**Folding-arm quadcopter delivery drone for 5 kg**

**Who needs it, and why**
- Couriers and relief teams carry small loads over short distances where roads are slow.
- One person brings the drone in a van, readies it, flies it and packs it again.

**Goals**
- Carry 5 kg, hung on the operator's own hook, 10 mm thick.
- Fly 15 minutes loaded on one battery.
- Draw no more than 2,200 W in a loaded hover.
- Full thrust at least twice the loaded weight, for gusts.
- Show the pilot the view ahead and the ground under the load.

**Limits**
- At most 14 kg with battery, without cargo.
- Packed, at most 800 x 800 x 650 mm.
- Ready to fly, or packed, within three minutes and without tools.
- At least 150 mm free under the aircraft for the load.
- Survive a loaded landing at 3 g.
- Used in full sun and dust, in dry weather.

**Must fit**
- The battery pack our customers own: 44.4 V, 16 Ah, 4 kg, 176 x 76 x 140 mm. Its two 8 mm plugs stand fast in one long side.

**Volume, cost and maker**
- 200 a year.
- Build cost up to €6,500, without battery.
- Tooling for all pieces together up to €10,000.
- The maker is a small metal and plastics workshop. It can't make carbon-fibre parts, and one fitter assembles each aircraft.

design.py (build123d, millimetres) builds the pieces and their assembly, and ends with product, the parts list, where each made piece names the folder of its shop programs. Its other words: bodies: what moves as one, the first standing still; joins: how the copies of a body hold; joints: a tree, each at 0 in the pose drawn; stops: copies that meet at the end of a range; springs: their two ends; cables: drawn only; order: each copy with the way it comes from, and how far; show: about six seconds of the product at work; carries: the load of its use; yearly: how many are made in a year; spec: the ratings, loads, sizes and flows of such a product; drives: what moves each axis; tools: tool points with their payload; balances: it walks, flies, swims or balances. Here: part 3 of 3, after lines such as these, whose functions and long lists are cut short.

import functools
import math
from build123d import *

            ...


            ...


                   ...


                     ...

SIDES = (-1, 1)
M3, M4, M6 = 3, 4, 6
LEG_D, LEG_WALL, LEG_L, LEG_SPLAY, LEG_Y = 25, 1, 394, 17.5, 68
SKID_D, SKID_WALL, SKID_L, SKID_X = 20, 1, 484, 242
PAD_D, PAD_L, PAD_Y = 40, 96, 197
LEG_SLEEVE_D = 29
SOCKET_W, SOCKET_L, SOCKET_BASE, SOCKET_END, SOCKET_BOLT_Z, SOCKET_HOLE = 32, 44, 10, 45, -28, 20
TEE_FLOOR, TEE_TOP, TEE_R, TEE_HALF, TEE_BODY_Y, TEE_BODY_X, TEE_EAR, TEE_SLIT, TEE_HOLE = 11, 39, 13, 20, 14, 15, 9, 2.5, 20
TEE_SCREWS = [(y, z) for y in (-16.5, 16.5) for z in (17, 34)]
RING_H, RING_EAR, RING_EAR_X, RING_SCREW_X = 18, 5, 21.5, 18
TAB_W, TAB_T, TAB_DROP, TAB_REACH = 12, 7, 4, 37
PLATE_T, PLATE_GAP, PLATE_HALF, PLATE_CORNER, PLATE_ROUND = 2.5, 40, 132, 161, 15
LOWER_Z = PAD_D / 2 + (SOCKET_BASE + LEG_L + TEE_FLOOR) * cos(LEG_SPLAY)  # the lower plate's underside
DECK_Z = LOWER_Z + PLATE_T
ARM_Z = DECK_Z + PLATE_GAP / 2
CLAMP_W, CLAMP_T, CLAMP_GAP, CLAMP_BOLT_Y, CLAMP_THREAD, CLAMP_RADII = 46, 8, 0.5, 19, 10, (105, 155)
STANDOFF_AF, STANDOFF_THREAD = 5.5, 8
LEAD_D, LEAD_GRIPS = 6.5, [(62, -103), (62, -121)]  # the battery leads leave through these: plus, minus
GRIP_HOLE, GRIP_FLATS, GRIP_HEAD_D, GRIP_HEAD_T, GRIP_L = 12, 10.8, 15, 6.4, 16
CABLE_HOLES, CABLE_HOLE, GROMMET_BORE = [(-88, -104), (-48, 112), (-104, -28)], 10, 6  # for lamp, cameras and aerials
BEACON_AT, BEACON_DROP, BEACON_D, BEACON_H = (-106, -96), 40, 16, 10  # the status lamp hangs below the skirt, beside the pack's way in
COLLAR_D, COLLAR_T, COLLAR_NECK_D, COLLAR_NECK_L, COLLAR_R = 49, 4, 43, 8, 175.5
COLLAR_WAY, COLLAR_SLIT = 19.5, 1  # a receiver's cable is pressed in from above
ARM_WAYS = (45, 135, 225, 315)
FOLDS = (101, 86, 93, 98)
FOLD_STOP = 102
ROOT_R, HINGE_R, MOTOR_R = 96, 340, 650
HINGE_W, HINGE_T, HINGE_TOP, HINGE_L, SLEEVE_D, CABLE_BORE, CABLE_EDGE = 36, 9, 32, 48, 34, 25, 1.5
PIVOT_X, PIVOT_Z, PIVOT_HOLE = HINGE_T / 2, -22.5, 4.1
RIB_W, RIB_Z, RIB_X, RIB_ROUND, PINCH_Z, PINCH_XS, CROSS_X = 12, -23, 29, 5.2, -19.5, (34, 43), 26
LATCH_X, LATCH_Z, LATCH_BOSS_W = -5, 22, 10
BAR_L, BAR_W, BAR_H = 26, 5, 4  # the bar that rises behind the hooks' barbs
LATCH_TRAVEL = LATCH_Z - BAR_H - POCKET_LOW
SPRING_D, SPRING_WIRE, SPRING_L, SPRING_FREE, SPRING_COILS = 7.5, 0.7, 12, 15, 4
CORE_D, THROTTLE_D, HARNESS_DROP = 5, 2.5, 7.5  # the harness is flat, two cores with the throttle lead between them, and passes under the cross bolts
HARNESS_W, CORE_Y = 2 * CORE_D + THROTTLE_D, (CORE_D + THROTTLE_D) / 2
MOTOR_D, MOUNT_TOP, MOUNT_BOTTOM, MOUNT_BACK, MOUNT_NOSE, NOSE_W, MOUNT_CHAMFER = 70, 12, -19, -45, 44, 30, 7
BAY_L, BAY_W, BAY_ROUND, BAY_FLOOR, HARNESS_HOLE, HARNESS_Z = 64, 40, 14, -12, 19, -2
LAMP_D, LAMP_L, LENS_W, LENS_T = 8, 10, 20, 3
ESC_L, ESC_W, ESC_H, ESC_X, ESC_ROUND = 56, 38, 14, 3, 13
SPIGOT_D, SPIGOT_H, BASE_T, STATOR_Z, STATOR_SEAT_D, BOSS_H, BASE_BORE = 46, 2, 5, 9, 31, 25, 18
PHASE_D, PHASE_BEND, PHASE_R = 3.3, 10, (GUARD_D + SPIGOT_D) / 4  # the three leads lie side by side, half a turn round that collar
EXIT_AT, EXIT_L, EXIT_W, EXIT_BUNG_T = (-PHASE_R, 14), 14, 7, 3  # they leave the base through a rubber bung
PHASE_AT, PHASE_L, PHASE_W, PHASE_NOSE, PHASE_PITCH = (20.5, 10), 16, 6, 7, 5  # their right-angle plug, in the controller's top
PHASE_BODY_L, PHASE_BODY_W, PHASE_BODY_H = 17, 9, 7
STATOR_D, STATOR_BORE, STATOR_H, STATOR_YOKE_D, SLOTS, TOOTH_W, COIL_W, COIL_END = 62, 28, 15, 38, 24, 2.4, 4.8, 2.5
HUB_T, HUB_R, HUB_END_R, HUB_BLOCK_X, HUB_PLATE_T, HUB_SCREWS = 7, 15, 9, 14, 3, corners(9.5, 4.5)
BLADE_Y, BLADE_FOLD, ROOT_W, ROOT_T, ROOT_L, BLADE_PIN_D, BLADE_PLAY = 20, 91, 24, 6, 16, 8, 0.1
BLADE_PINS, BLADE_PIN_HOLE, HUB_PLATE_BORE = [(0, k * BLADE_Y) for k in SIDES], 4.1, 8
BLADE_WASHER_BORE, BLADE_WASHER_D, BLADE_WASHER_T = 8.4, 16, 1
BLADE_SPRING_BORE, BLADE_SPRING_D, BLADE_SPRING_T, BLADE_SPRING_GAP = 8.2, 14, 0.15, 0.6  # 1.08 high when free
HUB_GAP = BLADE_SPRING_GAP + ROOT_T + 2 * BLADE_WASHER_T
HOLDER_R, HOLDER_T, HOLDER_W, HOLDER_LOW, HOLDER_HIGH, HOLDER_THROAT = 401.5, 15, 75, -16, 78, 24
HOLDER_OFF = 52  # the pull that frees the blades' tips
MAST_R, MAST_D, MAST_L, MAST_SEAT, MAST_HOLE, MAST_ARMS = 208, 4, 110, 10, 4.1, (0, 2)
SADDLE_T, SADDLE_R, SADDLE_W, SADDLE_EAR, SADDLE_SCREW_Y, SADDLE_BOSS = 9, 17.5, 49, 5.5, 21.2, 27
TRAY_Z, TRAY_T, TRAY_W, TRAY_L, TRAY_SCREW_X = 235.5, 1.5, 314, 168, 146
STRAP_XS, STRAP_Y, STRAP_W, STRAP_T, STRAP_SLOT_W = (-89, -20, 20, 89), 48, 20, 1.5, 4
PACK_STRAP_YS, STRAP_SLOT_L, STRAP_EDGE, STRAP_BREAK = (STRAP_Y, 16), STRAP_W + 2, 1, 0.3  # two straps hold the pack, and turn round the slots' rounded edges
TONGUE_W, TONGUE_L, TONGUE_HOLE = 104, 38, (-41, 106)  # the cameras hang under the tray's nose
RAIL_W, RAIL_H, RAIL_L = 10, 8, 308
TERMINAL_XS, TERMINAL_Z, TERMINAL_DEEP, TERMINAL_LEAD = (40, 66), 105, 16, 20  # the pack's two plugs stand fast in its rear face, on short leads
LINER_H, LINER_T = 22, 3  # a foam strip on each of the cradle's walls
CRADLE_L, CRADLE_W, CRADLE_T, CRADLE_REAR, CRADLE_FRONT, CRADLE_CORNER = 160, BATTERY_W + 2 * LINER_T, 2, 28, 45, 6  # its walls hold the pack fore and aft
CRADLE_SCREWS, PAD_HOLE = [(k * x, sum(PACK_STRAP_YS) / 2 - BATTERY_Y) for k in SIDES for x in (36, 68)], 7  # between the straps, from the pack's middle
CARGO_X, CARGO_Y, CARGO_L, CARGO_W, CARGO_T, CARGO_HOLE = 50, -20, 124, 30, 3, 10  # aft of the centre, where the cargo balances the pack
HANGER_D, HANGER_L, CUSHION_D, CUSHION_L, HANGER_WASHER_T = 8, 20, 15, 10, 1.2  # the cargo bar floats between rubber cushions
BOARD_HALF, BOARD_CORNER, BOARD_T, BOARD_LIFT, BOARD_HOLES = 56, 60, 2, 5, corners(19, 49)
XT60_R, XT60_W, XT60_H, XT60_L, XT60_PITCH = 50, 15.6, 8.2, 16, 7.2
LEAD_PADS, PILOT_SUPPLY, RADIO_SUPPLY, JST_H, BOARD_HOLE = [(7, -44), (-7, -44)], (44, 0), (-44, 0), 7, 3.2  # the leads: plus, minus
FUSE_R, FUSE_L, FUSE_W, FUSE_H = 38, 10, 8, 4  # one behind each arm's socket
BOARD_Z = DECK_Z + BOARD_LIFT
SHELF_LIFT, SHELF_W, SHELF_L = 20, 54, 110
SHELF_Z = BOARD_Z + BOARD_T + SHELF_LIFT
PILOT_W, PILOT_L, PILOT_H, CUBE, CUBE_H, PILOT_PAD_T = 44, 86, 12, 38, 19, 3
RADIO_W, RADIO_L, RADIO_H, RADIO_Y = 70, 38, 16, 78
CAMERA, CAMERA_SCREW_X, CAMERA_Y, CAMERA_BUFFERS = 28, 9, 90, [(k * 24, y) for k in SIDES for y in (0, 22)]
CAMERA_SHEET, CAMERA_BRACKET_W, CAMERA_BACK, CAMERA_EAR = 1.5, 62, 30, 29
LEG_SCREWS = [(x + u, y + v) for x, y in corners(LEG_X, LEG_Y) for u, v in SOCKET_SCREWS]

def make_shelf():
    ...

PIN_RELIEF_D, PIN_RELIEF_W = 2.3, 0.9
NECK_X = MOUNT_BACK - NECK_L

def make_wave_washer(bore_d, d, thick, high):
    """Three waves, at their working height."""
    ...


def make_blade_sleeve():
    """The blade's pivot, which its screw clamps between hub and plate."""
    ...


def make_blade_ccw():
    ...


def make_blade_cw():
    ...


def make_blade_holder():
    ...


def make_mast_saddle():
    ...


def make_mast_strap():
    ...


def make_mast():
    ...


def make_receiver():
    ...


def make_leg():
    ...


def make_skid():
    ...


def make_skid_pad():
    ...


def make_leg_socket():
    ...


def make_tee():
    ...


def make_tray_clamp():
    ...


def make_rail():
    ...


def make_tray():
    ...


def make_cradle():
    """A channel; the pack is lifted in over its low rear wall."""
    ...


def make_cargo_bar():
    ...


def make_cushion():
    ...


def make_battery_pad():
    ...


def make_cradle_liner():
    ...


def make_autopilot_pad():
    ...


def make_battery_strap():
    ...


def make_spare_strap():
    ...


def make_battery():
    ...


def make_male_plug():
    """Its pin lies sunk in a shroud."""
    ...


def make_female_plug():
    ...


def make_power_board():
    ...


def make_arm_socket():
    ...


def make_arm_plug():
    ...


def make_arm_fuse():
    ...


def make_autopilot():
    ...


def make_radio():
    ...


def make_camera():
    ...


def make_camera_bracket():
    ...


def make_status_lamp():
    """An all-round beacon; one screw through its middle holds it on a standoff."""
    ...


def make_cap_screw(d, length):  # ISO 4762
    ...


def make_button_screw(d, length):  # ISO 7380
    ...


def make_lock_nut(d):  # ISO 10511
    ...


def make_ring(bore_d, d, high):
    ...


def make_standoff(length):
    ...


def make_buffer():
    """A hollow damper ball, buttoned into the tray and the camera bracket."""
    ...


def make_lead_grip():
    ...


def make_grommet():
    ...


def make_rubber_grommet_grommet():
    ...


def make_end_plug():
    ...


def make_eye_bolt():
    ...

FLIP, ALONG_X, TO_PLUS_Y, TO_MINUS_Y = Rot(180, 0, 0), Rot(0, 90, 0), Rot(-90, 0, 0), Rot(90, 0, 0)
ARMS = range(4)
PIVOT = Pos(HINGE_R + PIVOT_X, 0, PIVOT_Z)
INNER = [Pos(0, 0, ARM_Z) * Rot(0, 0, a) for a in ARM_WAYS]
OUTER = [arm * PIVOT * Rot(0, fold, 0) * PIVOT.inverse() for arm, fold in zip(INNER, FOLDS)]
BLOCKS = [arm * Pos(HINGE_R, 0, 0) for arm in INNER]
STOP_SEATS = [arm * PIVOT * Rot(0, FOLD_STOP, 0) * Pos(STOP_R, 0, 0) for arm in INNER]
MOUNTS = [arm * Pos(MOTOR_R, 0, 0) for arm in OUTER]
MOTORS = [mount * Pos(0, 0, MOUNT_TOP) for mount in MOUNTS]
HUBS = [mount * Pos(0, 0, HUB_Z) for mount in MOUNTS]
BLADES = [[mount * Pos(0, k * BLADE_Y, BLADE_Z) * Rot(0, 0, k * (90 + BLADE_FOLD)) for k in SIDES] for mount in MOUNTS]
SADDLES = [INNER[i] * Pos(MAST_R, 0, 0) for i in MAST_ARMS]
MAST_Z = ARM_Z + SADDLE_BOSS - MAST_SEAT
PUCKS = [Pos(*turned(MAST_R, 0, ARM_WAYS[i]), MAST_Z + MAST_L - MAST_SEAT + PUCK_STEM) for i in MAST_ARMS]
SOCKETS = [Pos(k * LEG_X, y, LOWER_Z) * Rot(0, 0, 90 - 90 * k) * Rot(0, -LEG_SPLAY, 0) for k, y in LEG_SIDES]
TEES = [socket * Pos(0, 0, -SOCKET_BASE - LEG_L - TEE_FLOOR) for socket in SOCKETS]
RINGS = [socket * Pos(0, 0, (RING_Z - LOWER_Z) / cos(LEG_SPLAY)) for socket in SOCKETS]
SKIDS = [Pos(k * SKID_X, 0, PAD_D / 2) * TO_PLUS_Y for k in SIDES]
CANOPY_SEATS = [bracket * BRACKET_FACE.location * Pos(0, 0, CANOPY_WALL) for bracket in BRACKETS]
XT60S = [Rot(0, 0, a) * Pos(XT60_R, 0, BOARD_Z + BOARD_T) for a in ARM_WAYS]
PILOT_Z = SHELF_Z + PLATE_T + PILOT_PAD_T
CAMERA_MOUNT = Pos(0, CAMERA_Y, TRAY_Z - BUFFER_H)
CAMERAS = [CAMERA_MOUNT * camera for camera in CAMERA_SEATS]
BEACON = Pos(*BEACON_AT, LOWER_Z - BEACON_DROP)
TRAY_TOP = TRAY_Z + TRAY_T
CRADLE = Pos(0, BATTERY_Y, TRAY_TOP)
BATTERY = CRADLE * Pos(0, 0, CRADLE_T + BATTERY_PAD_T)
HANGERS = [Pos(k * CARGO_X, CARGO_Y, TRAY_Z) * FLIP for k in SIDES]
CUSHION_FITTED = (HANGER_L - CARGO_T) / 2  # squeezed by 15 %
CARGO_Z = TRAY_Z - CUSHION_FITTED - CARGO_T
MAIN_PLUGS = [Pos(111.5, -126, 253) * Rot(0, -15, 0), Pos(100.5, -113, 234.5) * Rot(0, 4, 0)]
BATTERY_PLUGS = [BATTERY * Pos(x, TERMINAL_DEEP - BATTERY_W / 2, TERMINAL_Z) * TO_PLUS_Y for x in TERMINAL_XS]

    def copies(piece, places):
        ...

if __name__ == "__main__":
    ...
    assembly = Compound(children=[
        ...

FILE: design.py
        *copies(make_cap_screw(M3, 25), [h * Pos(x, y, HUB_T + HUB_GAP + HUB_PLATE_T) for h in HUBS for x, y in HUB_SCREWS]),  # Hub screw
        *copies(make_cap_screw(M4, 20), [h * Pos(x, y, HUB_T + HUB_GAP + HUB_PLATE_T) for h in HUBS for x, y in BLADE_PINS]),  # Blade screw
        *copies(make_blade_sleeve(), [h * Pos(x, y, HUB_T) for h in HUBS for x, y in BLADE_PINS]),  # Blade sleeve
        *copies(make_wave_washer(BLADE_SPRING_BORE, BLADE_SPRING_D, BLADE_SPRING_T, BLADE_SPRING_GAP), [h * Pos(x, y, HUB_T) for h in HUBS for x, y in BLADE_PINS]),  # Blade spring
        *copies(make_ring(BLADE_WASHER_BORE, BLADE_WASHER_D, BLADE_WASHER_T), [h * Pos(x, y, HUB_T + z) for h in HUBS for z in (BLADE_SPRING_GAP, HUB_GAP - BLADE_WASHER_T) for x, y in BLADE_PINS]),  # Blade washer
        *copies(make_blade_ccw(), BLADES[0] + BLADES[2]),  # Blade CCW
        *copies(make_blade_cw(), BLADES[1] + BLADES[3]),  # Blade CW
        *copies(make_blade_holder(), [arm * Plane.YZ.offset(HOLDER_R).location for arm in OUTER]),  # Blade holder
        *copies(make_mast_saddle(), SADDLES),  # Mast saddle
        *copies(make_mast_strap(), SADDLES),  # Mast strap
        *copies(make_cap_screw(M3, 10), [s * Pos(0, k * SADDLE_SCREW_Y, SADDLE_EAR) for s in SADDLES for k in SIDES]),  # Saddle screw
        *copies(make_mast(), [s * Pos(0, 0, MAST_Z - ARM_Z) for s in SADDLES]),  # Mast
        *copies(make_receiver(), PUCKS),  # Satellite receiver
        *copies(make_leg_socket(), SOCKETS),  # Leg socket
        *copies(make_button_screw(M3, 10), [Pos(x, y, DECK_Z) for x, y in LEG_SCREWS]),  # Socket screw
        *copies(make_leg(), [tee * Pos(0, 0, TEE_FLOOR) for tee in TEES]),  # Leg
        *copies(make_cap_screw(M4, 35), [s * Pos(0, LEG_SLEEVE_D / 2, SOCKET_BOLT_Z) * TO_PLUS_Y for s in SOCKETS]),  # Leg bolt
        *copies(make_lock_nut(M4), [s * Pos(0, -LEG_SLEEVE_D / 2, SOCKET_BOLT_Z) * TO_MINUS_Y for s in SOCKETS]),  # Leg nut
        *copies(make_tray_clamp(), RINGS),  # Tray clamp
        *copies(make_cap_screw(M3, 10), [r * Pos(RING_SCREW_X, -RING_EAR, 0) * TO_MINUS_Y for r in RINGS]),  # Clamp screw
        *copies(make_tee(), TEES),  # Tee
        *copies(make_cap_screw(M3, 16), [tee * Pos(TEE_EAR, y, z) * ALONG_X for tee in TEES for y, z in TEE_SCREWS]),  # Tee screw
        *copies(make_skid(), [s * Pos(0, 0, -SKID_L / 2) for s in SKIDS]),  # Skid
        *copies(make_skid_pad(), [s * Pos(0, 0, y - PAD_L / 2) for s in SKIDS for y in (-PAD_Y, 0, PAD_Y)]),  # Skid pad
        *copies(make_end_plug(), [s * end * Pos(0, 0, SKID_L / 2) for s in SKIDS for end in (FLIP, Pos())]),  # End plug
        *copies(make_rail(), [Pos(0, k * LEG_Y, TRAY_Z - RAIL_H / 2) for k in SIDES]),  # Rail
        Pos(0, 0, TRAY_Z) * make_tray(),  # Tray-1
        *copies(make_cap_screw(M4, 25), [Pos(x, y, TRAY_Z - RAIL_H - TAB_T) * FLIP for x, y in corners(TRAY_SCREW_X, LEG_Y)]),  # Tray screw
        *copies(make_ring(4.3, 9, 0.8), [Pos(x, y, TRAY_TOP) for x, y in corners(TRAY_SCREW_X, LEG_Y)]),  # Tray washer
        *copies(make_lock_nut(M4), [Pos(x, y, TRAY_TOP + 0.8) for x, y in corners(TRAY_SCREW_X, LEG_Y)]),  # Tray nut
        *copies(make_buffer(), [Pos(x, CAMERA_Y + y, TRAY_Z) for x, y in CAMERA_BUFFERS]),  # Rubber mount
        *copies(make_button_screw(M4, 30), [h * Pos(0, 0, -TRAY_T) * FLIP for h in HANGERS]),  # Hanger screw
        *copies(make_ring(4.3, HANGER_D, HANGER_L), HANGERS),  # Hanger sleeve
        *copies(make_cushion(), [h * Pos(0, 0, z + (CUSHION_FITTED - CUSHION_L) / 2) for z in (0, HANGER_L - CUSHION_FITTED) for h in HANGERS]),  # Cushion
        *copies(make_ring(4.3, CUSHION_D, HANGER_WASHER_T), [h * Pos(0, 0, HANGER_L) for h in HANGERS]),  # Hanger washer
        *copies(make_lock_nut(M4), [h * Pos(0, 0, HANGER_L + HANGER_WASHER_T) for h in HANGERS]),  # Hanger nut
        Pos(0, CARGO_Y, CARGO_Z) * make_cargo_bar(),  # Cargo bar-1
        Pos(0, CARGO_Y, CARGO_Z) * FLIP * make_eye_bolt(),  # Cargo eye-1
        Pos(0, CARGO_Y, CARGO_Z + CARGO_T) * make_lock_nut(M6),  # Eye nut-1
        CRADLE * make_cradle(),  # Cradle-1
        *copies(make_button_screw(M3, 10), [CRADLE * Pos(x, y, CRADLE_T) for x, y in CRADLE_SCREWS]),  # Cradle screw
        *copies(make_lock_nut(M3), [CRADLE * Pos(x, y, -TRAY_T) * FLIP for x, y in CRADLE_SCREWS]),  # Cradle nut
        CRADLE * Pos(0, 0, CRADLE_T) * make_battery_pad(),  # Battery pad-1
        *copies(make_cradle_liner(), [CRADLE * Pos(0, -CRADLE_W / 2, CRADLE_REAR - LINER_H / 2) * TO_PLUS_Y, CRADLE * Pos(0, CRADLE_W / 2, CRADLE_FRONT - LINER_H / 2) * TO_MINUS_Y]),  # Cradle liner
        BATTERY * make_battery(),  # Battery-1
        *copies(make_battery_strap(), [Pos(0, y, TRAY_Z) for y in PACK_STRAP_YS]),  # Battery strap
        Pos(0, -STRAP_Y, TRAY_Z) * make_spare_strap(),  # Spare strap-1
        MAIN_PLUGS[0] * make_male_plug(),  # Red plug-1
        MAIN_PLUGS[1] * make_female_plug(),  # Black plug-1
        BATTERY_PLUGS[0] * make_female_plug(),  # Red battery plug-1
        BATTERY_PLUGS[1] * make_male_plug(),  # Black battery plug-1
        *copies(make_lead_grip(), [Pos(x, y, LOWER_Z) for x, y in LEAD_GRIPS]),  # Lead grip
        *copies(make_grommet(), [Pos(x, y, LOWER_Z) for x, y in CABLE_HOLES]),  # Small grommet
        Pos(*TONGUE_HOLE, TRAY_TOP) * make_rubber_grommet_grommet(),  # Tray grommet-1
        *copies(make_ring(3.2, 6, BOARD_LIFT), [Pos(x, y, DECK_Z) for x, y in BOARD_HOLES]),  # Board spacer
        Pos(0, 0, BOARD_Z) * make_power_board(),  # Power board-1
        *copies(make_button_screw(M3, 16), [Pos(x, y, LOWER_Z) * FLIP for x, y in BOARD_HOLES]),  # Board screw
        *copies(make_arm_socket(), XT60S),  # Arm socket
        *copies(make_arm_plug(), [s * Pos(XT60_L / 2, 0, 0) for s in XT60S]),  # Arm plug
        *copies(make_arm_fuse(), [s * Pos(FUSE_R - XT60_R, 0, 0) for s in XT60S]),  # Arm fuse
        *copies(make_standoff(SHELF_LIFT), [Pos(x, y, BOARD_Z + BOARD_T) for x, y in BOARD_HOLES]),  # Shelf standoff
        Pos(0, 0, SHELF_Z) * make_shelf(),  # Shelf-1
        *copies(make_button_screw(M3, 8), [Pos(x, y, SHELF_Z + PLATE_T) for x, y in BOARD_HOLES]),  # Shelf screw
        Pos(0, 0, SHELF_Z + PLATE_T) * make_autopilot_pad(),  # Autopilot pad-1
        Pos(0, 0, PILOT_Z) * make_autopilot(),  # Autopilot-1
        Pos(0, RADIO_Y, DECK_Z) * make_radio(),  # Radio link-1

        CAMERA_MOUNT * make_camera_bracket(),  # Camera bracket-1
        *copies(make_camera(), CAMERAS),  # Camera
        *copies(make_button_screw(M3, 6), [c * Pos(k * CAMERA_SCREW_X, 0, -CAMERA_SHEET) * FLIP for c in CAMERAS for k in SIDES]),  # Camera screw
        BEACON * make_standoff(BEACON_DROP),  # Lamp standoff-1
        Pos(*BEACON_AT, DECK_Z) * make_button_screw(M3, 8),  # Lamp screw-1
        BEACON * make_status_lamp(),  # Status lamp-1
        BEACON * Pos(0, 0, -BEACON_H) * FLIP * make_button_screw(M3, 16),  # Beacon screw-1
    ])


# ---------------------------------------------------------------- the product


def at(place, x=0, y=0, z=0):
    return [round(v, 2) for v in (place * Pos(x, y, z)).position]


def way(place, x=0, y=0, z=0):
    return [round(v, 5) for v in ((place * Pos(x, y, z)).position - place.position).normalized()]


def of(name, i, n=1):
    """The i-th set of n copies."""
    return [f"{name}-{i * n + k + 1}" for k in range(n)]


def one(name, i):
    return f"{name}-{i + 1}"


def blade_of(i, k):
    return f"Blade {'CW' if i % 2 else 'CCW'}-{i // 2 * 2 + k + 1}"


def put(names, direction=(0, 0, 1), travel=40):
    return {"put": [names] if isinstance(names, str) else names, "from": list(direction), "travel": travel}


def made(name, material, finish, **more):
    return {name: {"folder": name.lower().replace(" ", "_"), "material": material, "finish": finish, **more}}


def bought(name, what, finish=None, material=None, grams=None, **more):
    told = {"finish": finish, "material": material, "grams": grams}
    return {name: {"bought": what, **{k: v for k, v in told.items() if v}, **more}}


def thread(d, start, end, male=False):
    return {"male": male, "d": d, "pitch": {M3: 0.5, M4: 0.7, M6: 1}[d], "from": list(start), "to": list(end)}


ALU, HARD_ALU, LAMINATE = "aluminium 6061-T6", "aluminium 7075-T6", "phenolic laminate"
STAINLESS, HARD_STAINLESS = "stainless steel 303", "stainless steel 420"
BLACK, CARBON, BRIGHT = "#17181a anodised aluminium", "#26282b anodised aluminium", "stainless steel"
MOTOR = "frameless brushless outrunner motor kit 6215, 180 KV, 24 slots, 28 poles, N42SH magnets, 0.2 mm laminations, 50 V 55 A"
WORLD = Pos()

pieces = {}
for entry in [
    *[made(n, HARD_ALU, CARBON) for n in ("Lower plate", "Upper plate", "Tray")],
    *[made(n, HARD_ALU, BLACK) for n in ("Hinge block", "Hinge leaf")],
    made("Shelf", LAMINATE, "#24272c plastic"),
    *[made(n, ALU, CARBON) for n in ("Inner tube", "Outer tube", "Leg", "Skid", "Rail")],
    *[made(n, ALU, BLACK) for n in ("Root clamp", "Root cap", "Canopy bracket", "Motor mount", "Mount cap", "Motor base", "Bell", "Hub",
                                    "Hub plate", "Mast saddle", "Mast strap", "Leg socket", "Tray clamp", "Tee", "Cargo bar")],
    *[made(n, "aluminium 5052-H32", BLACK) for n in ("Camera bracket", "Cradle")],
    *[made(n, "ASA", "#f1f1f8 plastic") for n in ("Upper canopy", "Lower canopy")],
    *[made(n, "rubber EPDM", "black rubber") for n in ("Collar", "Root bung", "Mount bung", "Phase bung", "Cushion", "Stop pad")],
    made("Latch pin", HARD_STAINLESS, BRIGHT, threads=[thread(M3, (0, 0, -BAR_H), (0, 0, -PIN_RELIEF_W), True)]),
    made("Latch bar", HARD_STAINLESS, BRIGHT, threads=[thread(M3, (0, 0, 0), (0, 0, -BAR_H))]),
    made("Latch spring", "stainless steel 304", BRIGHT),
    *[made(n, STAINLESS, BRIGHT) for n in ("Shaft", "Shaft washer", "Bell spacer", "Bearing spacer", "Blade sleeve")],
    *[bought(f"Blade {hand}", f"folding propeller blade 23 x 8.8 {hand}, carbon fibre, steel-bushed eye 8, sold in balanced pairs, for 7000 rpm", "#1d1e20 plastic",
             "carbon-fibre composite", 36) for hand in ("CCW", "CW")],
    made("Blade holder", "foam", "#454545 foam"),
    *[made(n, "foam", "#303236 foam") for n in ("Skid pad", "Battery pad", "Cradle liner", "Autopilot pad")],
    made("Power board", "FR4", "black plastic"),
    *[bought(n, what, BRIGHT) for n, what in {
        "Root bolt": "ISO4762 M3x20", "Root screw": "ISO7380 M3x8", "Root dowel": "ISO2338 3x8", "Mount dowel": "ISO2338 3x6",
        "Cradle screw": "ISO7380 M3x10", "Cradle nut": "ISO10511 M3", "Standoff screw": "ISO7380 M3x8", "Bracket screw": "ISO7380 M3x10",
        "Pivot nut": "ISO10511 M4", "Sleeve bolt": "ISO4762 M3x40", "Sleeve nut": "ISO10511 M3",
        "Sleeve screw": "ISO7380 M3x12", "Cap screw": "ISO4762 M3x12", "Motor screw": "ISO4762 M3x25", "Shaft screw": "ISO7380 M4x10",
        "Hub screw": "ISO4762 M3x25", "Saddle screw": "ISO4762 M3x10", "Socket screw": "ISO7380 M3x10", "Leg bolt": "ISO4762 M4x35",
        "Leg nut": "ISO10511 M4", "Clamp screw": "ISO4762 M3x10", "Tee screw": "ISO4762 M3x16", "Tray screw": "ISO4762 M4x25", "Tray nut": "ISO10511 M4",
        "Tray washer": "ISO7089 M4", "Blade screw": "ISO4762 M4x20", "Hanger nut": "ISO10511 M4",
        "Board screw": "ISO7380 M3x16", "Shelf screw": "ISO7380 M3x8", "Camera screw": "ISO7380 M3x6", "Lamp screw": "ISO7380 M3x8",
        "Beacon screw": "ISO7380 M3x16"}.items()],
    *[bought(n, what, "blackened steel") for n, what in {
        "Pivot bolt": "ISO4762 M4x40", "Canopy screw": "ISO7045 M4x10", "Hanger screw": "ISO7380 M4x30", "Eye nut": "ISO7040 M6"}.items()],
    bought("Canopy washer", "EPDM sealing washer M4, 4.3 x 9 x 1", "white rubber", "rubber EPDM", 0.1),
    bought("Pivot washer", "plastic washer M4, 4.3 x 9 x 2, nylon", "black plastic", "pa66", 0.1),
    bought("Pivot bush", "sintered bronze bush 4 x 6 x 8", "bronze", "sintered bronze", 0.8),
    bought("Pivot spring", "wave spring washer DIN137 B 4.3 x 9 x 0.5, for M4", "blackened steel", "spring steel", 0.2, flexible=True),
    bought("Blade spring", "wave spring washer 8 x 14 x 0.15, for 8 mm shaft, 25 N", "steel", "spring steel", 0.12, flexible=True),
    bought("Latch bush", "wrapped composite bush 5 x 7 x 10", "tin-plated steel", "mild steel strip with sintered bronze and PTFE lining", 1.4),
    bought("Bolt sleeve", "round spacer M3 x 35, bore 3.2, outside 5, nylon", "black plastic", "pa66", 0.5),
    bought("Bearing inner ring", "BEARING 6900"),
    bought("Bearing outer ring", "BEARING 6900"),
    bought("Wave washer", "wave spring washer for bearing 608, 21.6 x 17.8 x 0.3, 30 N", "steel", "spring steel", 0.3, flexible=True),
    bought("Hanger washer", "mudguard washer M4, 4.3 x 15 x 1.2, zinc steel", "zinc steel", "steel", 1.5),
    bought("Hanger sleeve", "aluminium round spacer M4 x 20, plain, outside 8", "plain aluminium", "aluminium", 1.9),
    bought("Blade washer", "plastic washer M8, 8.4 x 16 x 1, thin, nylon", "black plastic", "pa66", 0.2),
    *[bought(n, f"hexagon standoff M3 x {long}, female-female, 5.5 across flats, brass", "brass", "brass", long / 5,
             threads=[thread(M3, (0, 0, 0), (0, 0, STANDOFF_THREAD)), thread(M3, (0, 0, long), (0, 0, long - STANDOFF_THREAD))])
      for n, long in (("Frame standoff", PLATE_GAP), ("Shelf standoff", SHELF_LIFT), ("Lamp standoff", BEACON_DROP))],
    bought("Board spacer", "round spacer M3 x 5, bore 3.2, outside 6, nylon", "white nylon", "pa66", 0.1),
    # Four of them carry 68 g at 21 Hz, a third of the rotors' 69 Hz in the hover
    bought("Rubber mount", "gimbal damper ball 13 x 14 for 7 mm holes, silicone 30 Shore A, 0.3 N/mm", "black rubber", "silicone", 0.8),
    bought("Cargo eye", "eye bolt M6, 75 kg, steel C15E, black zinc-plated", "blackened steel", "forged steel C15E", 45, threads=[thread(M6, (0, 0, -13), (0, 0, 0), True)]),
    bought("Lead grip", "strain relief bushing for a 2.5 mm panel, hole 12 x 10.8, round cord 6.5", "black plastic", "pa6", 1.4),
    bought("Phase plug", "three-pole motor plug, right-angle, keyed, 3.5 mm contacts, 60 A", "yellow plastic", "PA6", 6),
    bought("Small grommet", "rubber grommet for a 10 mm hole, 10 x 6, 2.5 mm panel", "black rubber", "rubber", 0.6),
    bought("Tray grommet", "rubber grommet for a 10 mm hole, 10 x 7, 1.5 mm panel", "black rubber", "rubber", 0.68, flexible=True),
    bought("End plug", "tube end plug for tube dia. 20 x 1", "black plastic", "polyethylene", 1.5),
    bought("Stator", MOTOR, "steel", "laminated silicon steel", 145),
    bought("Windings", MOTOR, "copper", "enamelled copper", 70),
    bought("Magnet ring", MOTOR, "nickel", "steel ring with neodymium magnets", 55),
    bought("Speed controller", "brushless speed controller, potted board for building in, 12S 50 V 80 A, PWM input, three-pole motor socket, lamp output",
           "dark grey plastic", "potted circuit board", 65),
    bought("Arm lamp", "LED navigation lamp 8 mm with a 20 x 20 lens, 5 V 0.5 W", "#3a4a40 plastic", "PC", 2),
    bought("Satellite receiver", "GNSS receiver with compass, 5 V 0.5 W", "white plastic", "ABS", 40),
    bought("Mast", "GNSS mast rod 4 x 110, pultruded carbon fibre", "black plastic", "carbon fibre", 2),
    bought("Autopilot", "flight controller with gyros, accelerometers and barometer on its carrier, 5 V 3 W", "orange plastic", "aluminium", 75),
    bought("Radio link", "radio control and two-channel video link, 12 V 8 W", "dark grey paint", "aluminium", 75),
    bought("Camera", "video camera module 28 x 28, 120 degree lens, 12 V 1.5 W", "black plastic", "aluminium", 25,
           threads=[thread(M3, (k * CAMERA_SCREW_X, 0, 0), (k * CAMERA_SCREW_X, 0, 6)) for k in SIDES]),
    bought("Status lamp", "LED status beacon 16 mm, all-round lens, centre hole for M3, 5 V 0.5 W", "#3a4a40 plastic", "PC", 3),
    bought("Battery", "lithium polymer battery pack 12S 44.4 V 16 Ah 15 C with protection and thermistor", "#1b1d22 plastic", "lithium polymer cells in a thin plastic case", 4000),
    *[bought(n, "hook-and-loop battery strap 20 mm", "black fabric", "fabric", 14) for n in ("Battery strap", "Spare strap")],
    # Plus and minus have opposite genders, so the battery can't be plugged in the wrong way round; the pack's two stand fast, so they can't meet
    *[bought(n, f"anti-spark plug 8 mm, {gender}, shrouded, 250 A", "#e02a1e plastic" if "Red" in n else "black plastic", "PA6", 11)
      for n, gender in {"Red plug": "male", "Black plug": "female", "Red battery plug": "female", "Black battery plug": "male"}.items()],
    bought("Arm socket", "XT60PW-F board socket, 60 A", "yellow plastic", "PA6", 4),
    bought("Arm plug", "XT60-M cable plug, 60 A", "yellow plastic", "PA6", 4),
    bought("Arm fuse", "surface-mount power fuse 60 A, 75 V DC, opens within 1 s at 240 A", "#e9e6dc plastic", "ceramic", 1),
]:
    pieces.update(entry)

bodies, joints, stops, joins, drives, springs, cables = {"frame": ["Lower plate-1"]}, [], [], [], [], [], []
for i in ARMS:
    n, arm, rotor = i + 1, f"arm {i + 1}", f"rotor {i + 1}"
    level = {f"latch {n}": 0, f"fold {n}": FOLDS[i]}
    packed = {f"holder {n}.slide": 0, f"holder {n}.turn": 0}  # an arm is folded with its blades in their holder
    spread = {f"blade {n}{c}": BLADE_FOLD for c in "ab"}
    bodies[f"latch {n}"] = [one("Latch pin", i), one("Latch bar", i)]
    bodies[arm] = [*[one(p, i) for p in ("Hinge leaf", "Pivot bolt", "Pivot bush", "Pivot spring", "Pivot nut", "Outer tube", "Motor mount", "Mount dowel", "Mount bung",
                                         "Mount cap", "Speed controller", "Arm lamp", "Motor base", "Phase plug", "Phase bung", "Stator", "Windings", "Wave washer")],
                   *[one(p, i + 4) for p in ("Bolt sleeve", "Sleeve bolt", "Sleeve nut")], *of("Sleeve screw", i + 4, 2),
                   *of("Cap screw", i, 4), *of("Motor screw", i, 4), *of("Bearing outer ring", i, 2)]
    bodies[rotor] = [*[one(p, i) for p in ("Bell", "Magnet ring", "Shaft", "Bell spacer", "Bearing spacer", "Shaft washer", "Shaft screw", "Hub", "Hub plate")],
                     *of("Bearing inner ring", i, 2), *of("Hub screw", i, 4), *of("Blade screw", i, 2), *of("Blade sleeve", i, 2), *of("Blade spring", i, 2),
                     *of("Blade washer", i, 4)]
    bodies[f"holder {n}"] = [one("Blade holder", i)]
    joints += [
        # The hooks' ramps and barbs and the bar are greased with PTFE grease; the pin's bush runs dry
        {"name": f"latch {n}", "type": "slide", "on": "frame", "moves": f"latch {n}", "at": at(BLOCKS[i], LATCH_X, 0, HINGE_TOP), "axis": [0, 0, -1], "range": [0, LATCH_TRAVEL]},
        # Level, the latch holds the arm; folded, it hangs with 0.9 N m of drag: the pivot nut presses the knuckle between bush and washer through a wave spring
        {"name": f"fold {n}", "type": "hinge", "on": "frame", "moves": arm, "at": at(INNER[i] * PIVOT), "axis": way(INNER[i], y=-1),
         "range": [FOLDS[i] - FOLD_STOP, FOLDS[i]], "after": {**packed, f"latch {n}": LATCH_TRAVEL}, "holds_by": [one("Pivot washer", i), one("Hinge leaf", i)]},
        {"name": f"holder {n}", "type": "turn-slide", "on": arm, "moves": f"holder {n}", "at": at(OUTER[i], HOLDER_R), "axis": way(OUTER[i], x=-1),
         "range": {"slide": [0, HOLDER_OFF], "turn": [0, 180]}, "after": {**level, f"holder {n}.slide": HOLDER_OFF}, "loose": True,
         "holds_by": [one("Blade holder", i), one("Outer tube", i)]},
        {"name": rotor, "type": "hinge", "on": arm, "moves": rotor, "at": at(MOTORS[i]), "axis": way(MOTORS[i], z=-1 if i % 2 else 1), "after": {**level, **spread}}]
    stops += [{"joint": f"latch {n}", "at": 0, "between": [one("Latch bar", i), one("Hinge block", i)]},
              {"joint": f"latch {n}", "at": LATCH_TRAVEL, "between": [one("Latch bar", i), one("Hinge block", i)]},
              {"joint": f"fold {n}", "at": FOLDS[i] - FOLD_STOP, "between": [one("Hinge leaf", i), one("Stop pad", i)]},
              {"joint": f"fold {n}", "at": FOLDS[i], "between": [one("Hinge leaf", i), one("Hinge block", i)]}]
    for k, c in enumerate("ab"):
        name = f"blade {n}{c}"
        bodies[name] = [blade_of(i, k)]  # the wave washer presses its root between the two nylon washers
        joints.append({"name": name, "type": "hinge", "on": rotor, "moves": name, "at": at(BLADES[i][k]), "axis": way(MOTORS[i], z=-SIDES[k]),
                       "range": [0, 2 * BLADE_FOLD], "after": level, "holds_by": [of("Blade washer", i, 4)[k], blade_of(i, k)]})
        stops += [{"joint": name, "at": end, "between": [blade_of(i, k), one("Hub", i)]} for end in (0, 2 * BLADE_FOLD)]
    springs.append({"copy": one("Latch spring", i), "from": ["frame", at(BLOCKS[i], LATCH_X, 0, HINGE_TOP)], "to": [f"latch {n}", at(BLOCKS[i], LATCH_X, 0, HINGE_TOP + SPRING_L)]})
    # 0.053 N m per ampere: 25 A rated, 55 A peak. The loaded hover takes 1.22 N m at 4100 rpm; 6000 rpm take 2.6 N m and give 100 N of thrust
    drives.append({"joint": rotor, "by": [one("Stator", i), one("Magnet ring", i)], "rated": 1.3, "peak": 2.9, "speed": 36000})
    joins += [[one(a, i), one(b, i), how] for a, b, how in (
        ("Collar", "Inner tube", "press"), ("Hinge block", "Inner tube", "clamp"), ("Hinge leaf", "Outer tube", "clamp"), ("Motor mount", "Outer tube", "clamp"),
        ("Mount cap", "Outer tube", "clamp"), ("Speed controller", "Motor mount", "glue"), ("Arm lamp", "Motor mount", "glue"), ("Stator", "Motor base", "glue"),
        ("Magnet ring", "Bell", "glue"), ("Phase bung", "Motor base", "press"), ("Root bung", "Inner tube", "press"), ("Mount bung", "Motor mount", "press"),
        ("Shaft", "Bell", "press"), ("Tray clamp", "Leg", "clamp"), ("Tee", "Leg", "clamp"), ("Latch bush", "Hinge block", "press"),
        ("Stop pad", "Hinge block", "glue"), ("Mount dowel", "Motor mount", "press"))]
    # These plugs are held by their contacts' springs and pulled by hand
    joins += [[one("Arm plug", i), one("Arm socket", i), "press"], [one("Phase plug", i), one("Speed controller", i), "press"]]
    joins += [[screw_copy, one(tapped, i), "glue"] for name, count, tapped in (
        ("Shaft screw", 1, "Shaft"), ("Hub screw", 4, "Bell"), ("Blade screw", 2, "Hub"), ("Motor screw", 4, "Motor base"), ("Latch pin", 1, "Latch bar"))
        for screw_copy in of(name, i, count)]
    joins += [[clamp, one("Inner tube", i), "clamp"] for clamp in of("Root clamp", i, 2) + of("Root cap", i, 2)]
    joins.append([one("Root dowel", i), one("Root clamp", 2 * i), "press"])
    joins += [[one("Tee", i), one("Skid", i // 2), "clamp"], [one("End plug", i), one("Skid", i // 2), "press"], [one("Arm socket", i), "Power board-1", "solder"], [one("Arm fuse", i), "Power board-1", "solder"]]
    joins.append([of("Bearing outer ring", i, 2)[0], one("Motor base", i), "glue"])  # retaining compound; the upper ring floats on the wave washer
joins += [[one(half, k), one("Inner tube", i), "clamp"] for k, i in enumerate(MAST_ARMS) for half in ("Mast saddle", "Mast strap")]
joins += [[one("Mast", k), one(socket, k), "glue"] for k in range(2) for socket in ("Mast saddle", "Satellite receiver")]  # with the receiver's nose forward
joins += [[one("Skid pad", k), one("Skid", k // 3), "press"] for k in range(6)]
joins += [[copy, "Lower plate-1", "snap"] for copy in of("Lead grip", 0, 2) + of("Small grommet", 0, 3)]
joins += [[ball, plate, "snap"] for ball in of("Rubber mount", 0, 4) for plate in ("Tray-1", "Camera bracket-1")]
joins.append(["Tray grommet-1", "Tray-1", "snap"])
joins += [[f"{colour} battery plug-1", "Battery-1", "glue"] for colour in ("Red", "Black")]
joins += [["Autopilot pad-1", "Shelf-1", "glue"], ["Autopilot-1", "Autopilot pad-1", "glue"], ["Radio link-1", "Lower plate-1", "glue"],
          *[[foam, "Cradle-1", "glue"] for foam in ("Battery pad-1", "Cradle liner-1", "Cradle liner-2")]]
# The straps are threaded through the tray's slots and shut by hook and loop; the pack's two are drawn tight, and either holds it alone
joins += [[band, held, "tie"] for band in of("Battery strap", 0, 2) for held in ("Battery-1", "Tray-1")] + [["Spare strap-1", "Tray-1", "rests"]]


def run(body, place, *points):
    """Points of a cable, each (x, y, z) and its direction, in that place's coordinates."""
    return [[body, at(place, *p), way(place, *d)] for p, d in points]


def cable(d, finish, *runs):
    cables.append({"d": d, "finish": finish, "through": [point for part in runs for point in part]})


# Rails. 44.4 V (50.4 V full), 54 A in the loaded hover, 100 A rated, 200 A for seconds: battery (240 A), 250 A plugs, 8 AWG leads, power board. The
#   pack's own protection guards this part, and a fuse each arm. The two plugs are the main switch, and hang open for transport; there is no stop button, and the radio
#   disarms the motors.
# 44.4 V, 13 A in the hover and 50 A at most, four times: 60 A fuse, shunts, XT60 socket, braided 2 x 12 AWG harness, speed controller, three-pole plug, three
#   flexible 14 AWG phase leads (55 A peak), windings. Each controller takes its throttle lead from the autopilot, commutates without an encoder, limits its
#   draw to 50 A, and feeds its arm's lamp at 5 V.
# 5 V, 1 A drawn of 3 A, fused converter on the power board: autopilot (with the current and voltage signals), which feeds both receivers and the
#   status lamp. The receivers' cables lie on the upper plate and in the collars' slits, and come away with their plugs on.
# 12 V, 0.9 A drawn of 3 A, fused converter on the power board: radio link, which feeds both cameras and talks to the autopilot.
# The harness crosses the fold low, near the pivot. Raising the arm pushes 21 mm of it straight back into the tubes, where it deepens a wave in each
X, Y, Z, BACK_X, BACK_Y, BACK_Z = (1, 0, 0), (0, 1, 0), (0, 0, 1), (-1, 0, 0), (0, -1, 0), (0, 0, -1)
CENTRE = Pos(0, 0, ARM_Z)
PORT_Z, BOARD_TOP = PILOT_Z + PILOT_H - 3 - ARM_Z, BOARD_Z + BOARD_T - ARM_Z
for i in ARMS:
    arm = f"arm {i + 1}"
    u, v = [round(c) for c in turned(math.sqrt(2), 0, ARM_WAYS[i])]

    def through_arm(y):
        low, wave = -HARNESS_DROP, 2
        inner = ((ROOT_R, low), (ROOT_R + 25, low), ((ROOT_R + HINGE_R - CROSS_X) / 2, wave), (HINGE_R - HINGE_L, low), (HINGE_R + PIVOT_X - HINGE_T, low))
        outer = ((HINGE_R + PIVOT_X + HINGE_T, low), (HINGE_R + HINGE_L, low), ((HINGE_R + MOTOR_R) / 2 - CROSS_X, wave), (MOTOR_R + NECK_X - 25, low),
                 (MOTOR_R + MOUNT_BACK - 5, HARNESS_Z), (MOTOR_R + ESC_X - ESC_L / 2, HARNESS_Z))
        return run("frame", INNER[i], *[((x, y, z), X) for x, z in inner]) + run(arm, OUTER[i], *[((x, y, z), X) for x, z in outer])

    for k in SIDES:
        cable(CORE_D, "#34343a fabric", run("frame", INNER[i], ((XT60_R + 1.5 * XT60_L, k * CORE_Y, BOARD_TOP + XT60_H / 2), X)), through_arm(k * CORE_Y))
    cable(THROTTLE_D, "#34343a fabric", run("frame", CENTRE, ((13 * u, 36 * v, PORT_Z), Z), ((24 * u, 38 * v, 34), (u, 0.2 * v, 0)), ((40 * u, 43 * v, 20), (0.5 * u, 0.4 * v, -1))),
          through_arm(0))
    for k in (-1, 0, 1):  # the phase leads: down through the bung, half a turn round the base's collar, into the plug
        r, bend_z = PHASE_R + k * PHASE_D, MOUNT_TOP + BASE_T - EXIT_BUNG_T
        bend = [((-r, EXIT_AT[1] - PHASE_BEND * (1 - cos(a)), bend_z - PHASE_BEND * sin(a)), (0, -sin(a), -cos(a))) for a in (0, 45, 90)]
        loop = [((*turned(r, 0, a), bend_z - PHASE_BEND), (*turned(0, 1, a), 0)) for a in range(180, 301, 40)]
        cable(PHASE_D, "black rubber", run(arm, MOUNTS[i], ((-r, EXIT_AT[1], MOUNT_TOP + STATOR_Z - COIL_END), BACK_Z), *bend, *loop,
                                           ((PHASE_AT[0] + k * PHASE_PITCH, PHASE_AT[1] - PHASE_BODY_W / 2, bend_z - PHASE_BEND), Y)))
    cable(1.5, "red rubber", run(arm, MOUNTS[i], ((ESC_X + ESC_L / 2, 0, HARNESS_Z), X), ((MOUNT_NOSE - LAMP_L, 0, HARNESS_Z), X)))

PUCK_Z = PUCKS[0].position.Z - ARM_Z
for i, loop in zip(MAST_ARMS, ([((158, 147, PUCK_Z), BACK_Z), ((156, 141, 88), (-0.6, -0.1, -1)), ((135, 138, 50), (0, -0.3, -1))],
                               [((-143, -138, PUCK_Z), BACK_Z), ((-160, -138, 82), (-0.45, 0, -1)), ((-170, -138, 44), (0.15, 0, -1))])):
    u = round(cos(ARM_WAYS[i]) * math.sqrt(2))
    cable(3, "black rubber", run("frame", CENTRE, *loop),
          run("frame", INNER[i], *[((r, 0, COLLAR_WAY), BACK_X) for r in (COLLAR_R + COLLAR_T + 1, COLLAR_R - 1)],
              *[((r, 0, PLATE_GAP / 2 + PLATE_T + 2), BACK_X) for r in (PLATE_CORNER - 1, CLAMP_RADII[0] - CLAMP_T)]),
          run("frame", CENTRE, ((44 * u, 32 * u, 29), (-u, -0.5 * u, 0.35)), ((24 * u, 26 * u, 37), (-u, 0, 0)), ((13 * u, 26 * u, PORT_Z), BACK_Z)))

for k, (finish, bend) in enumerate((("#d8261c rubber", ((42, -93, 10), (1, -0.5, 0))), ("black rubber", ((42, -110, 10), (1, -0.55, 0))))):
    grip = Pos(*LEAD_GRIPS[k], LOWER_Z)
    cable(LEAD_D, finish, run("frame", CENTRE, ((*LEAD_PADS[k], BOARD_TOP + LEAD_D / 2), BACK_Y), bend),
          run("frame", grip, ((0, 0, GRIP_L - GRIP_HEAD_T), BACK_Z), ((0, 0, -GRIP_HEAD_T), BACK_Z)),
          run("frame", WORLD, ((78 + 9 * k, -119 + k, LOWER_Z - 48), (0.28, 0, -1))), run("frame", MAIN_PLUGS[k], ((0, 0, 0), BACK_Z)))
    cable(LEAD_D, finish, run("frame", BATTERY_PLUGS[k], ((0, 0, 0), Z), ((0, 0, TERMINAL_LEAD), Z)))

DECK, RADIO_TOP = DECK_Z - ARM_Z, DECK_Z + RADIO_H - ARM_Z
cable(3, "red rubber", run("frame", CENTRE, ((*PILOT_SUPPLY, BOARD_TOP + JST_H), Z), ((42, -8, 22), (-0.1, -0.3, 1)), ((27, -22, 37), (-1, -0.6, 0)), ((13, -26, PORT_Z), BACK_Z)))
cable(2.5, "red rubber", run("frame", CENTRE, ((*RADIO_SUPPLY, BOARD_TOP + JST_H), Z), ((-42, 16, 10), Y), ((-31, RADIO_Y - 22, 10), (0.1, 1, 0)), ((-29, RADIO_Y - 8, RADIO_TOP), BACK_Z)))
cable(2.5, "white rubber", run("frame", CENTRE, ((0, 36, PORT_Z), Z), ((0, 46, 33), Y), ((0, 58, 20), (0, 0.15, -1)), ((0, 72, RADIO_TOP), (0, 0.5, -1))))
cable(2, "white rubber", run("frame", CENTRE, ((0, -36, PORT_Z), Z), ((0, -46, 33), BACK_Y), ((0, -58, 20), (0, -0.15, -1)), ((-12, -85, 0), (-1, -1, -0.4)),
                             ((-70, -108, DECK + 8), BACK_X), ((CABLE_HOLES[0][0] + 7, CABLE_HOLES[0][1] - 1, DECK + 7.5), (-1, 0.15, 0)), ((*CABLE_HOLES[0], DECK), BACK_Z)),
      run("frame", BEACON, ((10, -5, BEACON_DROP / 2), (-0.6, 0.2, -1)), ((5, -2, 0), BACK_Z)))
for k, camera in enumerate(CAMERAS):  # from grommet to grommet ahead of the pack, then a loose bow to each camera
    x, y, z = at(camera, z=9)
    side = 1.3 - 2.6 * k
    cable(2.5, "black rubber", run("frame", CENTRE, ((-RADIO_W / 2, RADIO_Y + 14 - 4 * k, DECK + 11), (-1, 0.8, 0)), ((CABLE_HOLES[1][0], CABLE_HOLES[1][1] + side, DECK + 1), BACK_Z)),
          run("frame", WORLD, *[((TONGUE_HOLE[0], TONGUE_HOLE[1] + side, TRAY_Z + up), BACK_Z) for up in (20, -5)], ((x - CAMERA / 2 - 6, y, z), X), ((x - CAMERA / 2, y, z), X)))
for k, tip in enumerate((((-215, -40, -52), (-1, 0, -0.35)), ((-197, -40, -76), (-0.4, 0, -1)))):  # aerial wires
    cable(1.2, "black rubber", run("frame", CENTRE, ((-RADIO_W / 2, RADIO_Y - 14 + 3 * k, DECK + 3), (-1, -0.5, 0)), ((-62 - 3 * k, 35, DECK + 3), (-0.4, -1, 0)), ((-90 - 2 * k, -14, DECK + 10), (-1, -1, 0)),
                                   ((CABLE_HOLES[2][0], CABLE_HOLES[2][1] - 1 + 2 * k, DECK - 1), BACK_Z), ((-147, -40, -41 - 2 * k), (-1, 0, -0.1)), tip))


def motor_steps(i):
    """The motor on its base: bearings, bung, stator, then the bell from above.

    The stator's leads are threaded through the bung and stand 80 mm out of the base, where their plug is soldered on in the open.
    The bell, with its shaft and magnets, is balanced to G6.3 in two planes, with epoxy putty on the step over the magnets and on its lower rim.
    """
    up, down = way(MOTORS[i], z=1), way(MOTORS[i], z=-1)
    rings = [list(pair) for pair in zip(of("Bearing outer ring", i, 2), of("Bearing inner ring", i, 2))]
    return [put(one("Motor base", i)), put(rings[0], down), put(one("Bearing spacer", i), up), put(one("Wave washer", i), up),
            put(rings[1], up), put(one("Phase bung", i), up), put([one("Stator", i), one("Windings", i)], up), put(one("Bell spacer", i), up),
            {"group": f"bell {i + 1}", "steps": [put(one("Bell", i)), put(one("Shaft", i), up, 50), put(one("Magnet ring", i), down)]}, put(f"@bell {i + 1}", up, 60),
            put(one("Shaft washer", i), down), put(one("Shaft screw", i), down)]


def sleeve_steps(place, j):
    """The cross bolt goes in over the threaded harness; in its sleeve it is a pin, and only snug. The two pinch screws clamp the tube."""
    return [put(one("Bolt sleeve", j), way(place, y=1), 50), put(one("Sleeve bolt", j), way(place, y=1), 50), put(one("Sleeve nut", j), way(place, y=-1)),
            put(of("Sleeve screw", j, 2), way(place, y=1))]


def arm_steps(i):
    n, inner, outer = i + 1, INNER[i], OUTER[i]
    up, down, washers = way(outer, z=1), way(outer, z=-1), of("Blade washer", i, 4)
    return [
        put(one("Hinge block", i)), put(one("Latch bush", i)), put(one("Latch bar", i), way(inner, x=1)), put(one("Latch spring", i)), put(one("Latch pin", i)),
        put(one("Stop pad", i), way(STOP_SEATS[i], z=1)), put(one("Pivot washer", i), way(inner, y=1)),
        {"group": f"outer arm {n}", "steps": [
            put(one("Outer tube", i)),
            {"group": f"drive {n}", "steps": [
                put(one("Motor mount", i)), put(one("Mount dowel", i), down), put(one("Speed controller", i), up), put(one("Mount bung", i), way(outer, x=-1), 60),
                put(one("Arm lamp", i), way(outer, x=1)),
                # The motor is plugged in while it is held beside the open bay; half a turn as it goes down lays its leads round the collar
                {"group": f"motor {n}", "steps": motor_steps(i)}, put(one("Phase plug", i), up), put(f"@motor {n}", up), put(of("Motor screw", i, 4), down)]},
            put(f"@drive {n}", down, 70), put(one("Mount cap", i), up), put(of("Cap screw", i, 4), up),
            put(one("Hub", i), up), put(of("Blade sleeve", i, 2), up), put(of("Blade spring", i, 2), up), put(washers[:2], up),
            *[put(blade_of(i, k), up) for k in (i % 2, 1 - i % 2)], put(washers[2:], up),
            put(one("Hub plate", i), up), put(of("Hub screw", i, 4), up), put(of("Blade screw", i, 2), up),
            put(one("Blade holder", i), way(outer, x=-1), 80), put(one("Hinge leaf", i), way(outer, x=-1), 50), *sleeve_steps(outer, i + 4)]},
        put(f"@outer arm {n}", way(inner, x=1), 50), put(one("Pivot bolt", i), way(inner, y=1), 50),
        *[put(one(name, i), way(inner, y=-1)) for name in ("Pivot bush", "Pivot spring", "Pivot nut")],
        put(one("Inner tube", i), way(inner, x=-1), 50), *sleeve_steps(inner, i), put(one("Collar", i), way(inner, x=-1), 100), put(one("Root bung", i), way(inner, x=-1), 10)]


def root_steps(i):
    """The arm is laid on its dowel and clamped; then its harness is plugged in."""
    return [{"group": f"arm {i + 1}", "steps": arm_steps(i)}, put(f"@arm {i + 1}", Z, 60), put(of("Root cap", i, 2)), put(of("Root bolt", i, 4)),
            put(one("Arm plug", i), way(INNER[i], x=1), 12)]


def every(name, n, first=0):
    return [one(name, i) for i in range(first, n)]


def leg_steps(i):
    down = way(SOCKETS[i], z=-1)
    return [put(one("Leg", i), down), put(one("Leg bolt", i), way(SOCKETS[i], y=1)), put(one("Leg nut", i), way(SOCKETS[i], y=-1)),
            put(one("Tray clamp", i), down, 240), put(one("Clamp screw", i), way(SOCKETS[i], y=-1)), put(one("Tee", i), down)]


def canopy_steps(numbers):
    return [put(one(name, i), way(CANOPY_SEATS[i], z=1), 20) for i in numbers for name in ("Canopy washer", "Canopy screw")]


order = [
    put("Lower plate-1"), put(every("Leg socket", 4), BACK_Z), put(every("Socket screw", 16)), put(every("Canopy bracket", 4), BACK_Z), put(every("Bracket screw", 8)),
    put(every("Small grommet", 3)), put(every("Lead grip", 2), BACK_Z), put(every("Frame standoff", 8)), put(every("Standoff screw", 8), BACK_Z),
    {"group": "beacon", "steps": [put("Lamp standoff-1"), put("Status lamp-1", BACK_Z), put("Beacon screw-1", BACK_Z)]}, put("@beacon", BACK_Z), put("Lamp screw-1"),
    put("Radio link-1"), put(every("Board spacer", 4)),
    {"group": "board", "steps": [put("Power board-1"), put(every("Arm socket", 4)), put(every("Arm fuse", 4))]}, put("@board"),
    put(every("Shelf standoff", 4)), put(every("Board screw", 4), BACK_Z),
    put("Shelf-1"), put(every("Shelf screw", 4)), put("Autopilot pad-1"), put("Autopilot-1"),
    put("Lower canopy-1", Z, 100), *canopy_steps(range(4)), put(every("Root clamp", 8), Z, 60), put(every("Root screw", 16), BACK_Z, 20), put(every("Root dowel", 4)),
    *[step for i in ARMS for step in root_steps(i)],
    {"group": "top", "steps": [put("Upper plate-1"), put(every("Canopy bracket", 7, 4), BACK_Z), put(every("Bracket screw", 14, 8))]}, put("@top", Z, 50),
    put(every("Standoff screw", 16, 8)), put(every("Root screw", 32, 16)),
    *[step for i in ARMS for step in leg_steps(i)],
    put(every("Skid pad", 2, 1) + every("Skid pad", 5, 4), BACK_Z), put(every("Skid", 2), Y, 400), *[put(of("Tee screw", i, 4), way(TEES[i], x=1)) for i in ARMS],
    put(["End plug-1", "End plug-3"], BACK_Y), put(["End plug-2", "End plug-4"], Y), put(["Skid pad-1", "Skid pad-4"], BACK_Y, 110), put(["Skid pad-3", "Skid pad-6"], Y, 110),
    {"group": "tray", "steps": [put("Tray-1"), put("Cradle-1"), put(every("Cradle screw", 4)), put(every("Cradle nut", 4), BACK_Z), put("Battery pad-1"),
                                put("Cradle liner-1", Y), put("Cradle liner-2", BACK_Y), put("Tray grommet-1")]},
    put(every("Rail", 2), Z, 8), {"put": ["@tray"], "path": [[0, 0, 8], [0, -240, 0]]}, put(every("Tray screw", 4), BACK_Z, 30), put(every("Tray washer", 4), Z, 12), put(every("Tray nut", 4), Z, 12),
    put(every("Hanger screw", 2)), put(every("Hanger sleeve", 2), BACK_Z), put(every("Cushion", 2), BACK_Z),
    {"group": "cargo", "steps": [put("Cargo bar-1"), put("Cargo eye-1", BACK_Z), put("Eye nut-1")]}, put("@cargo", BACK_Z),
    put(every("Cushion", 4, 2), BACK_Z), put(every("Hanger washer", 2), BACK_Z), put(every("Hanger nut", 2), BACK_Z),
    {"group": "cameras", "steps": [put("Camera bracket-1"), put("Camera-1", Y), put(of("Camera screw", 0, 2), BACK_Y), put("Camera-2", way(CAMERAS[1], z=1)),
                                   put(of("Camera screw", 1, 2), way(CAMERAS[1], z=-1)), put(every("Rubber mount", 4))]}, put("@cameras", BACK_Z),
    put(every("Mast strap", 2), BACK_Z), put(every("Mast saddle", 2)), put(every("Saddle screw", 4)), put(every("Mast", 2)), put(every("Satellite receiver", 2)),
    put("Upper canopy-1", Z, 60), *canopy_steps(range(4, 7)), put(["Red plug-1", "Black plug-1"], BACK_Y),
    {"group": "pack", "steps": [put("Battery-1"), put(["Red battery plug-1", "Black battery plug-1"], BACK_Y)]},
    {"put": ["@pack"], "path": [[0, 0, 24], [0, -84, 0], [0, 0, -22], [0, -140, 0]]},
    *[{"put": [band], "in_place": "threaded"} for band in (*every("Battery strap", 2), "Spare strap-1")]]


def all_four(part="", **moves):
    return {f"{name} {i + 1}{part}": value[i] if isinstance(value, tuple) else value for name, value in moves.items() for i in ARMS}


product = {
    "name": "Folding-arm cargo quadcopter",
    "yearly": 200,
    "pieces": pieces, "bodies": bodies, "joins": joins, "joints": joints, "stops": stops, "springs": springs, "drives": drives, "cables": cables, "order": order,
    "balances": True,
    "tools": [{"on": "Cargo eye-1", "at": [0, CARGO_Y, CARGO_Z - 28], "payload_kg": 5}],
    "carries": [{"on": ["Cargo eye-1"], "newtons": 49}],
    "show": [{"move": all_four(latch=LATCH_TRAVEL), "seconds": 0.3},
             {"move": all_four(fold=FOLDS), "seconds": 1.5},
             {"move": {**all_four(latch=0), **all_four(".slide", holder=HOLDER_OFF)}, "seconds": 0.4},
             {"move": all_four(".turn", holder=180), "seconds": 0.5},
             {"move": {f"blade {i + 1}{c}": BLADE_FOLD for i in ARMS for c in "ab"}, "seconds": 0.8},
             {"move": all_four(rotor=1440), "seconds": 2.5, "steady": True}],
    "spec": {"grams": 13000, "volts": 44.4, "watts": 2380, "run_hours": 0.238,
             "loads": [{"on": one("Motor mount", i), "newtons": 100, "way": way(MOTORS[i], z=1), "at": at(MOTORS[i])} for i in ARMS[:1]]},
}
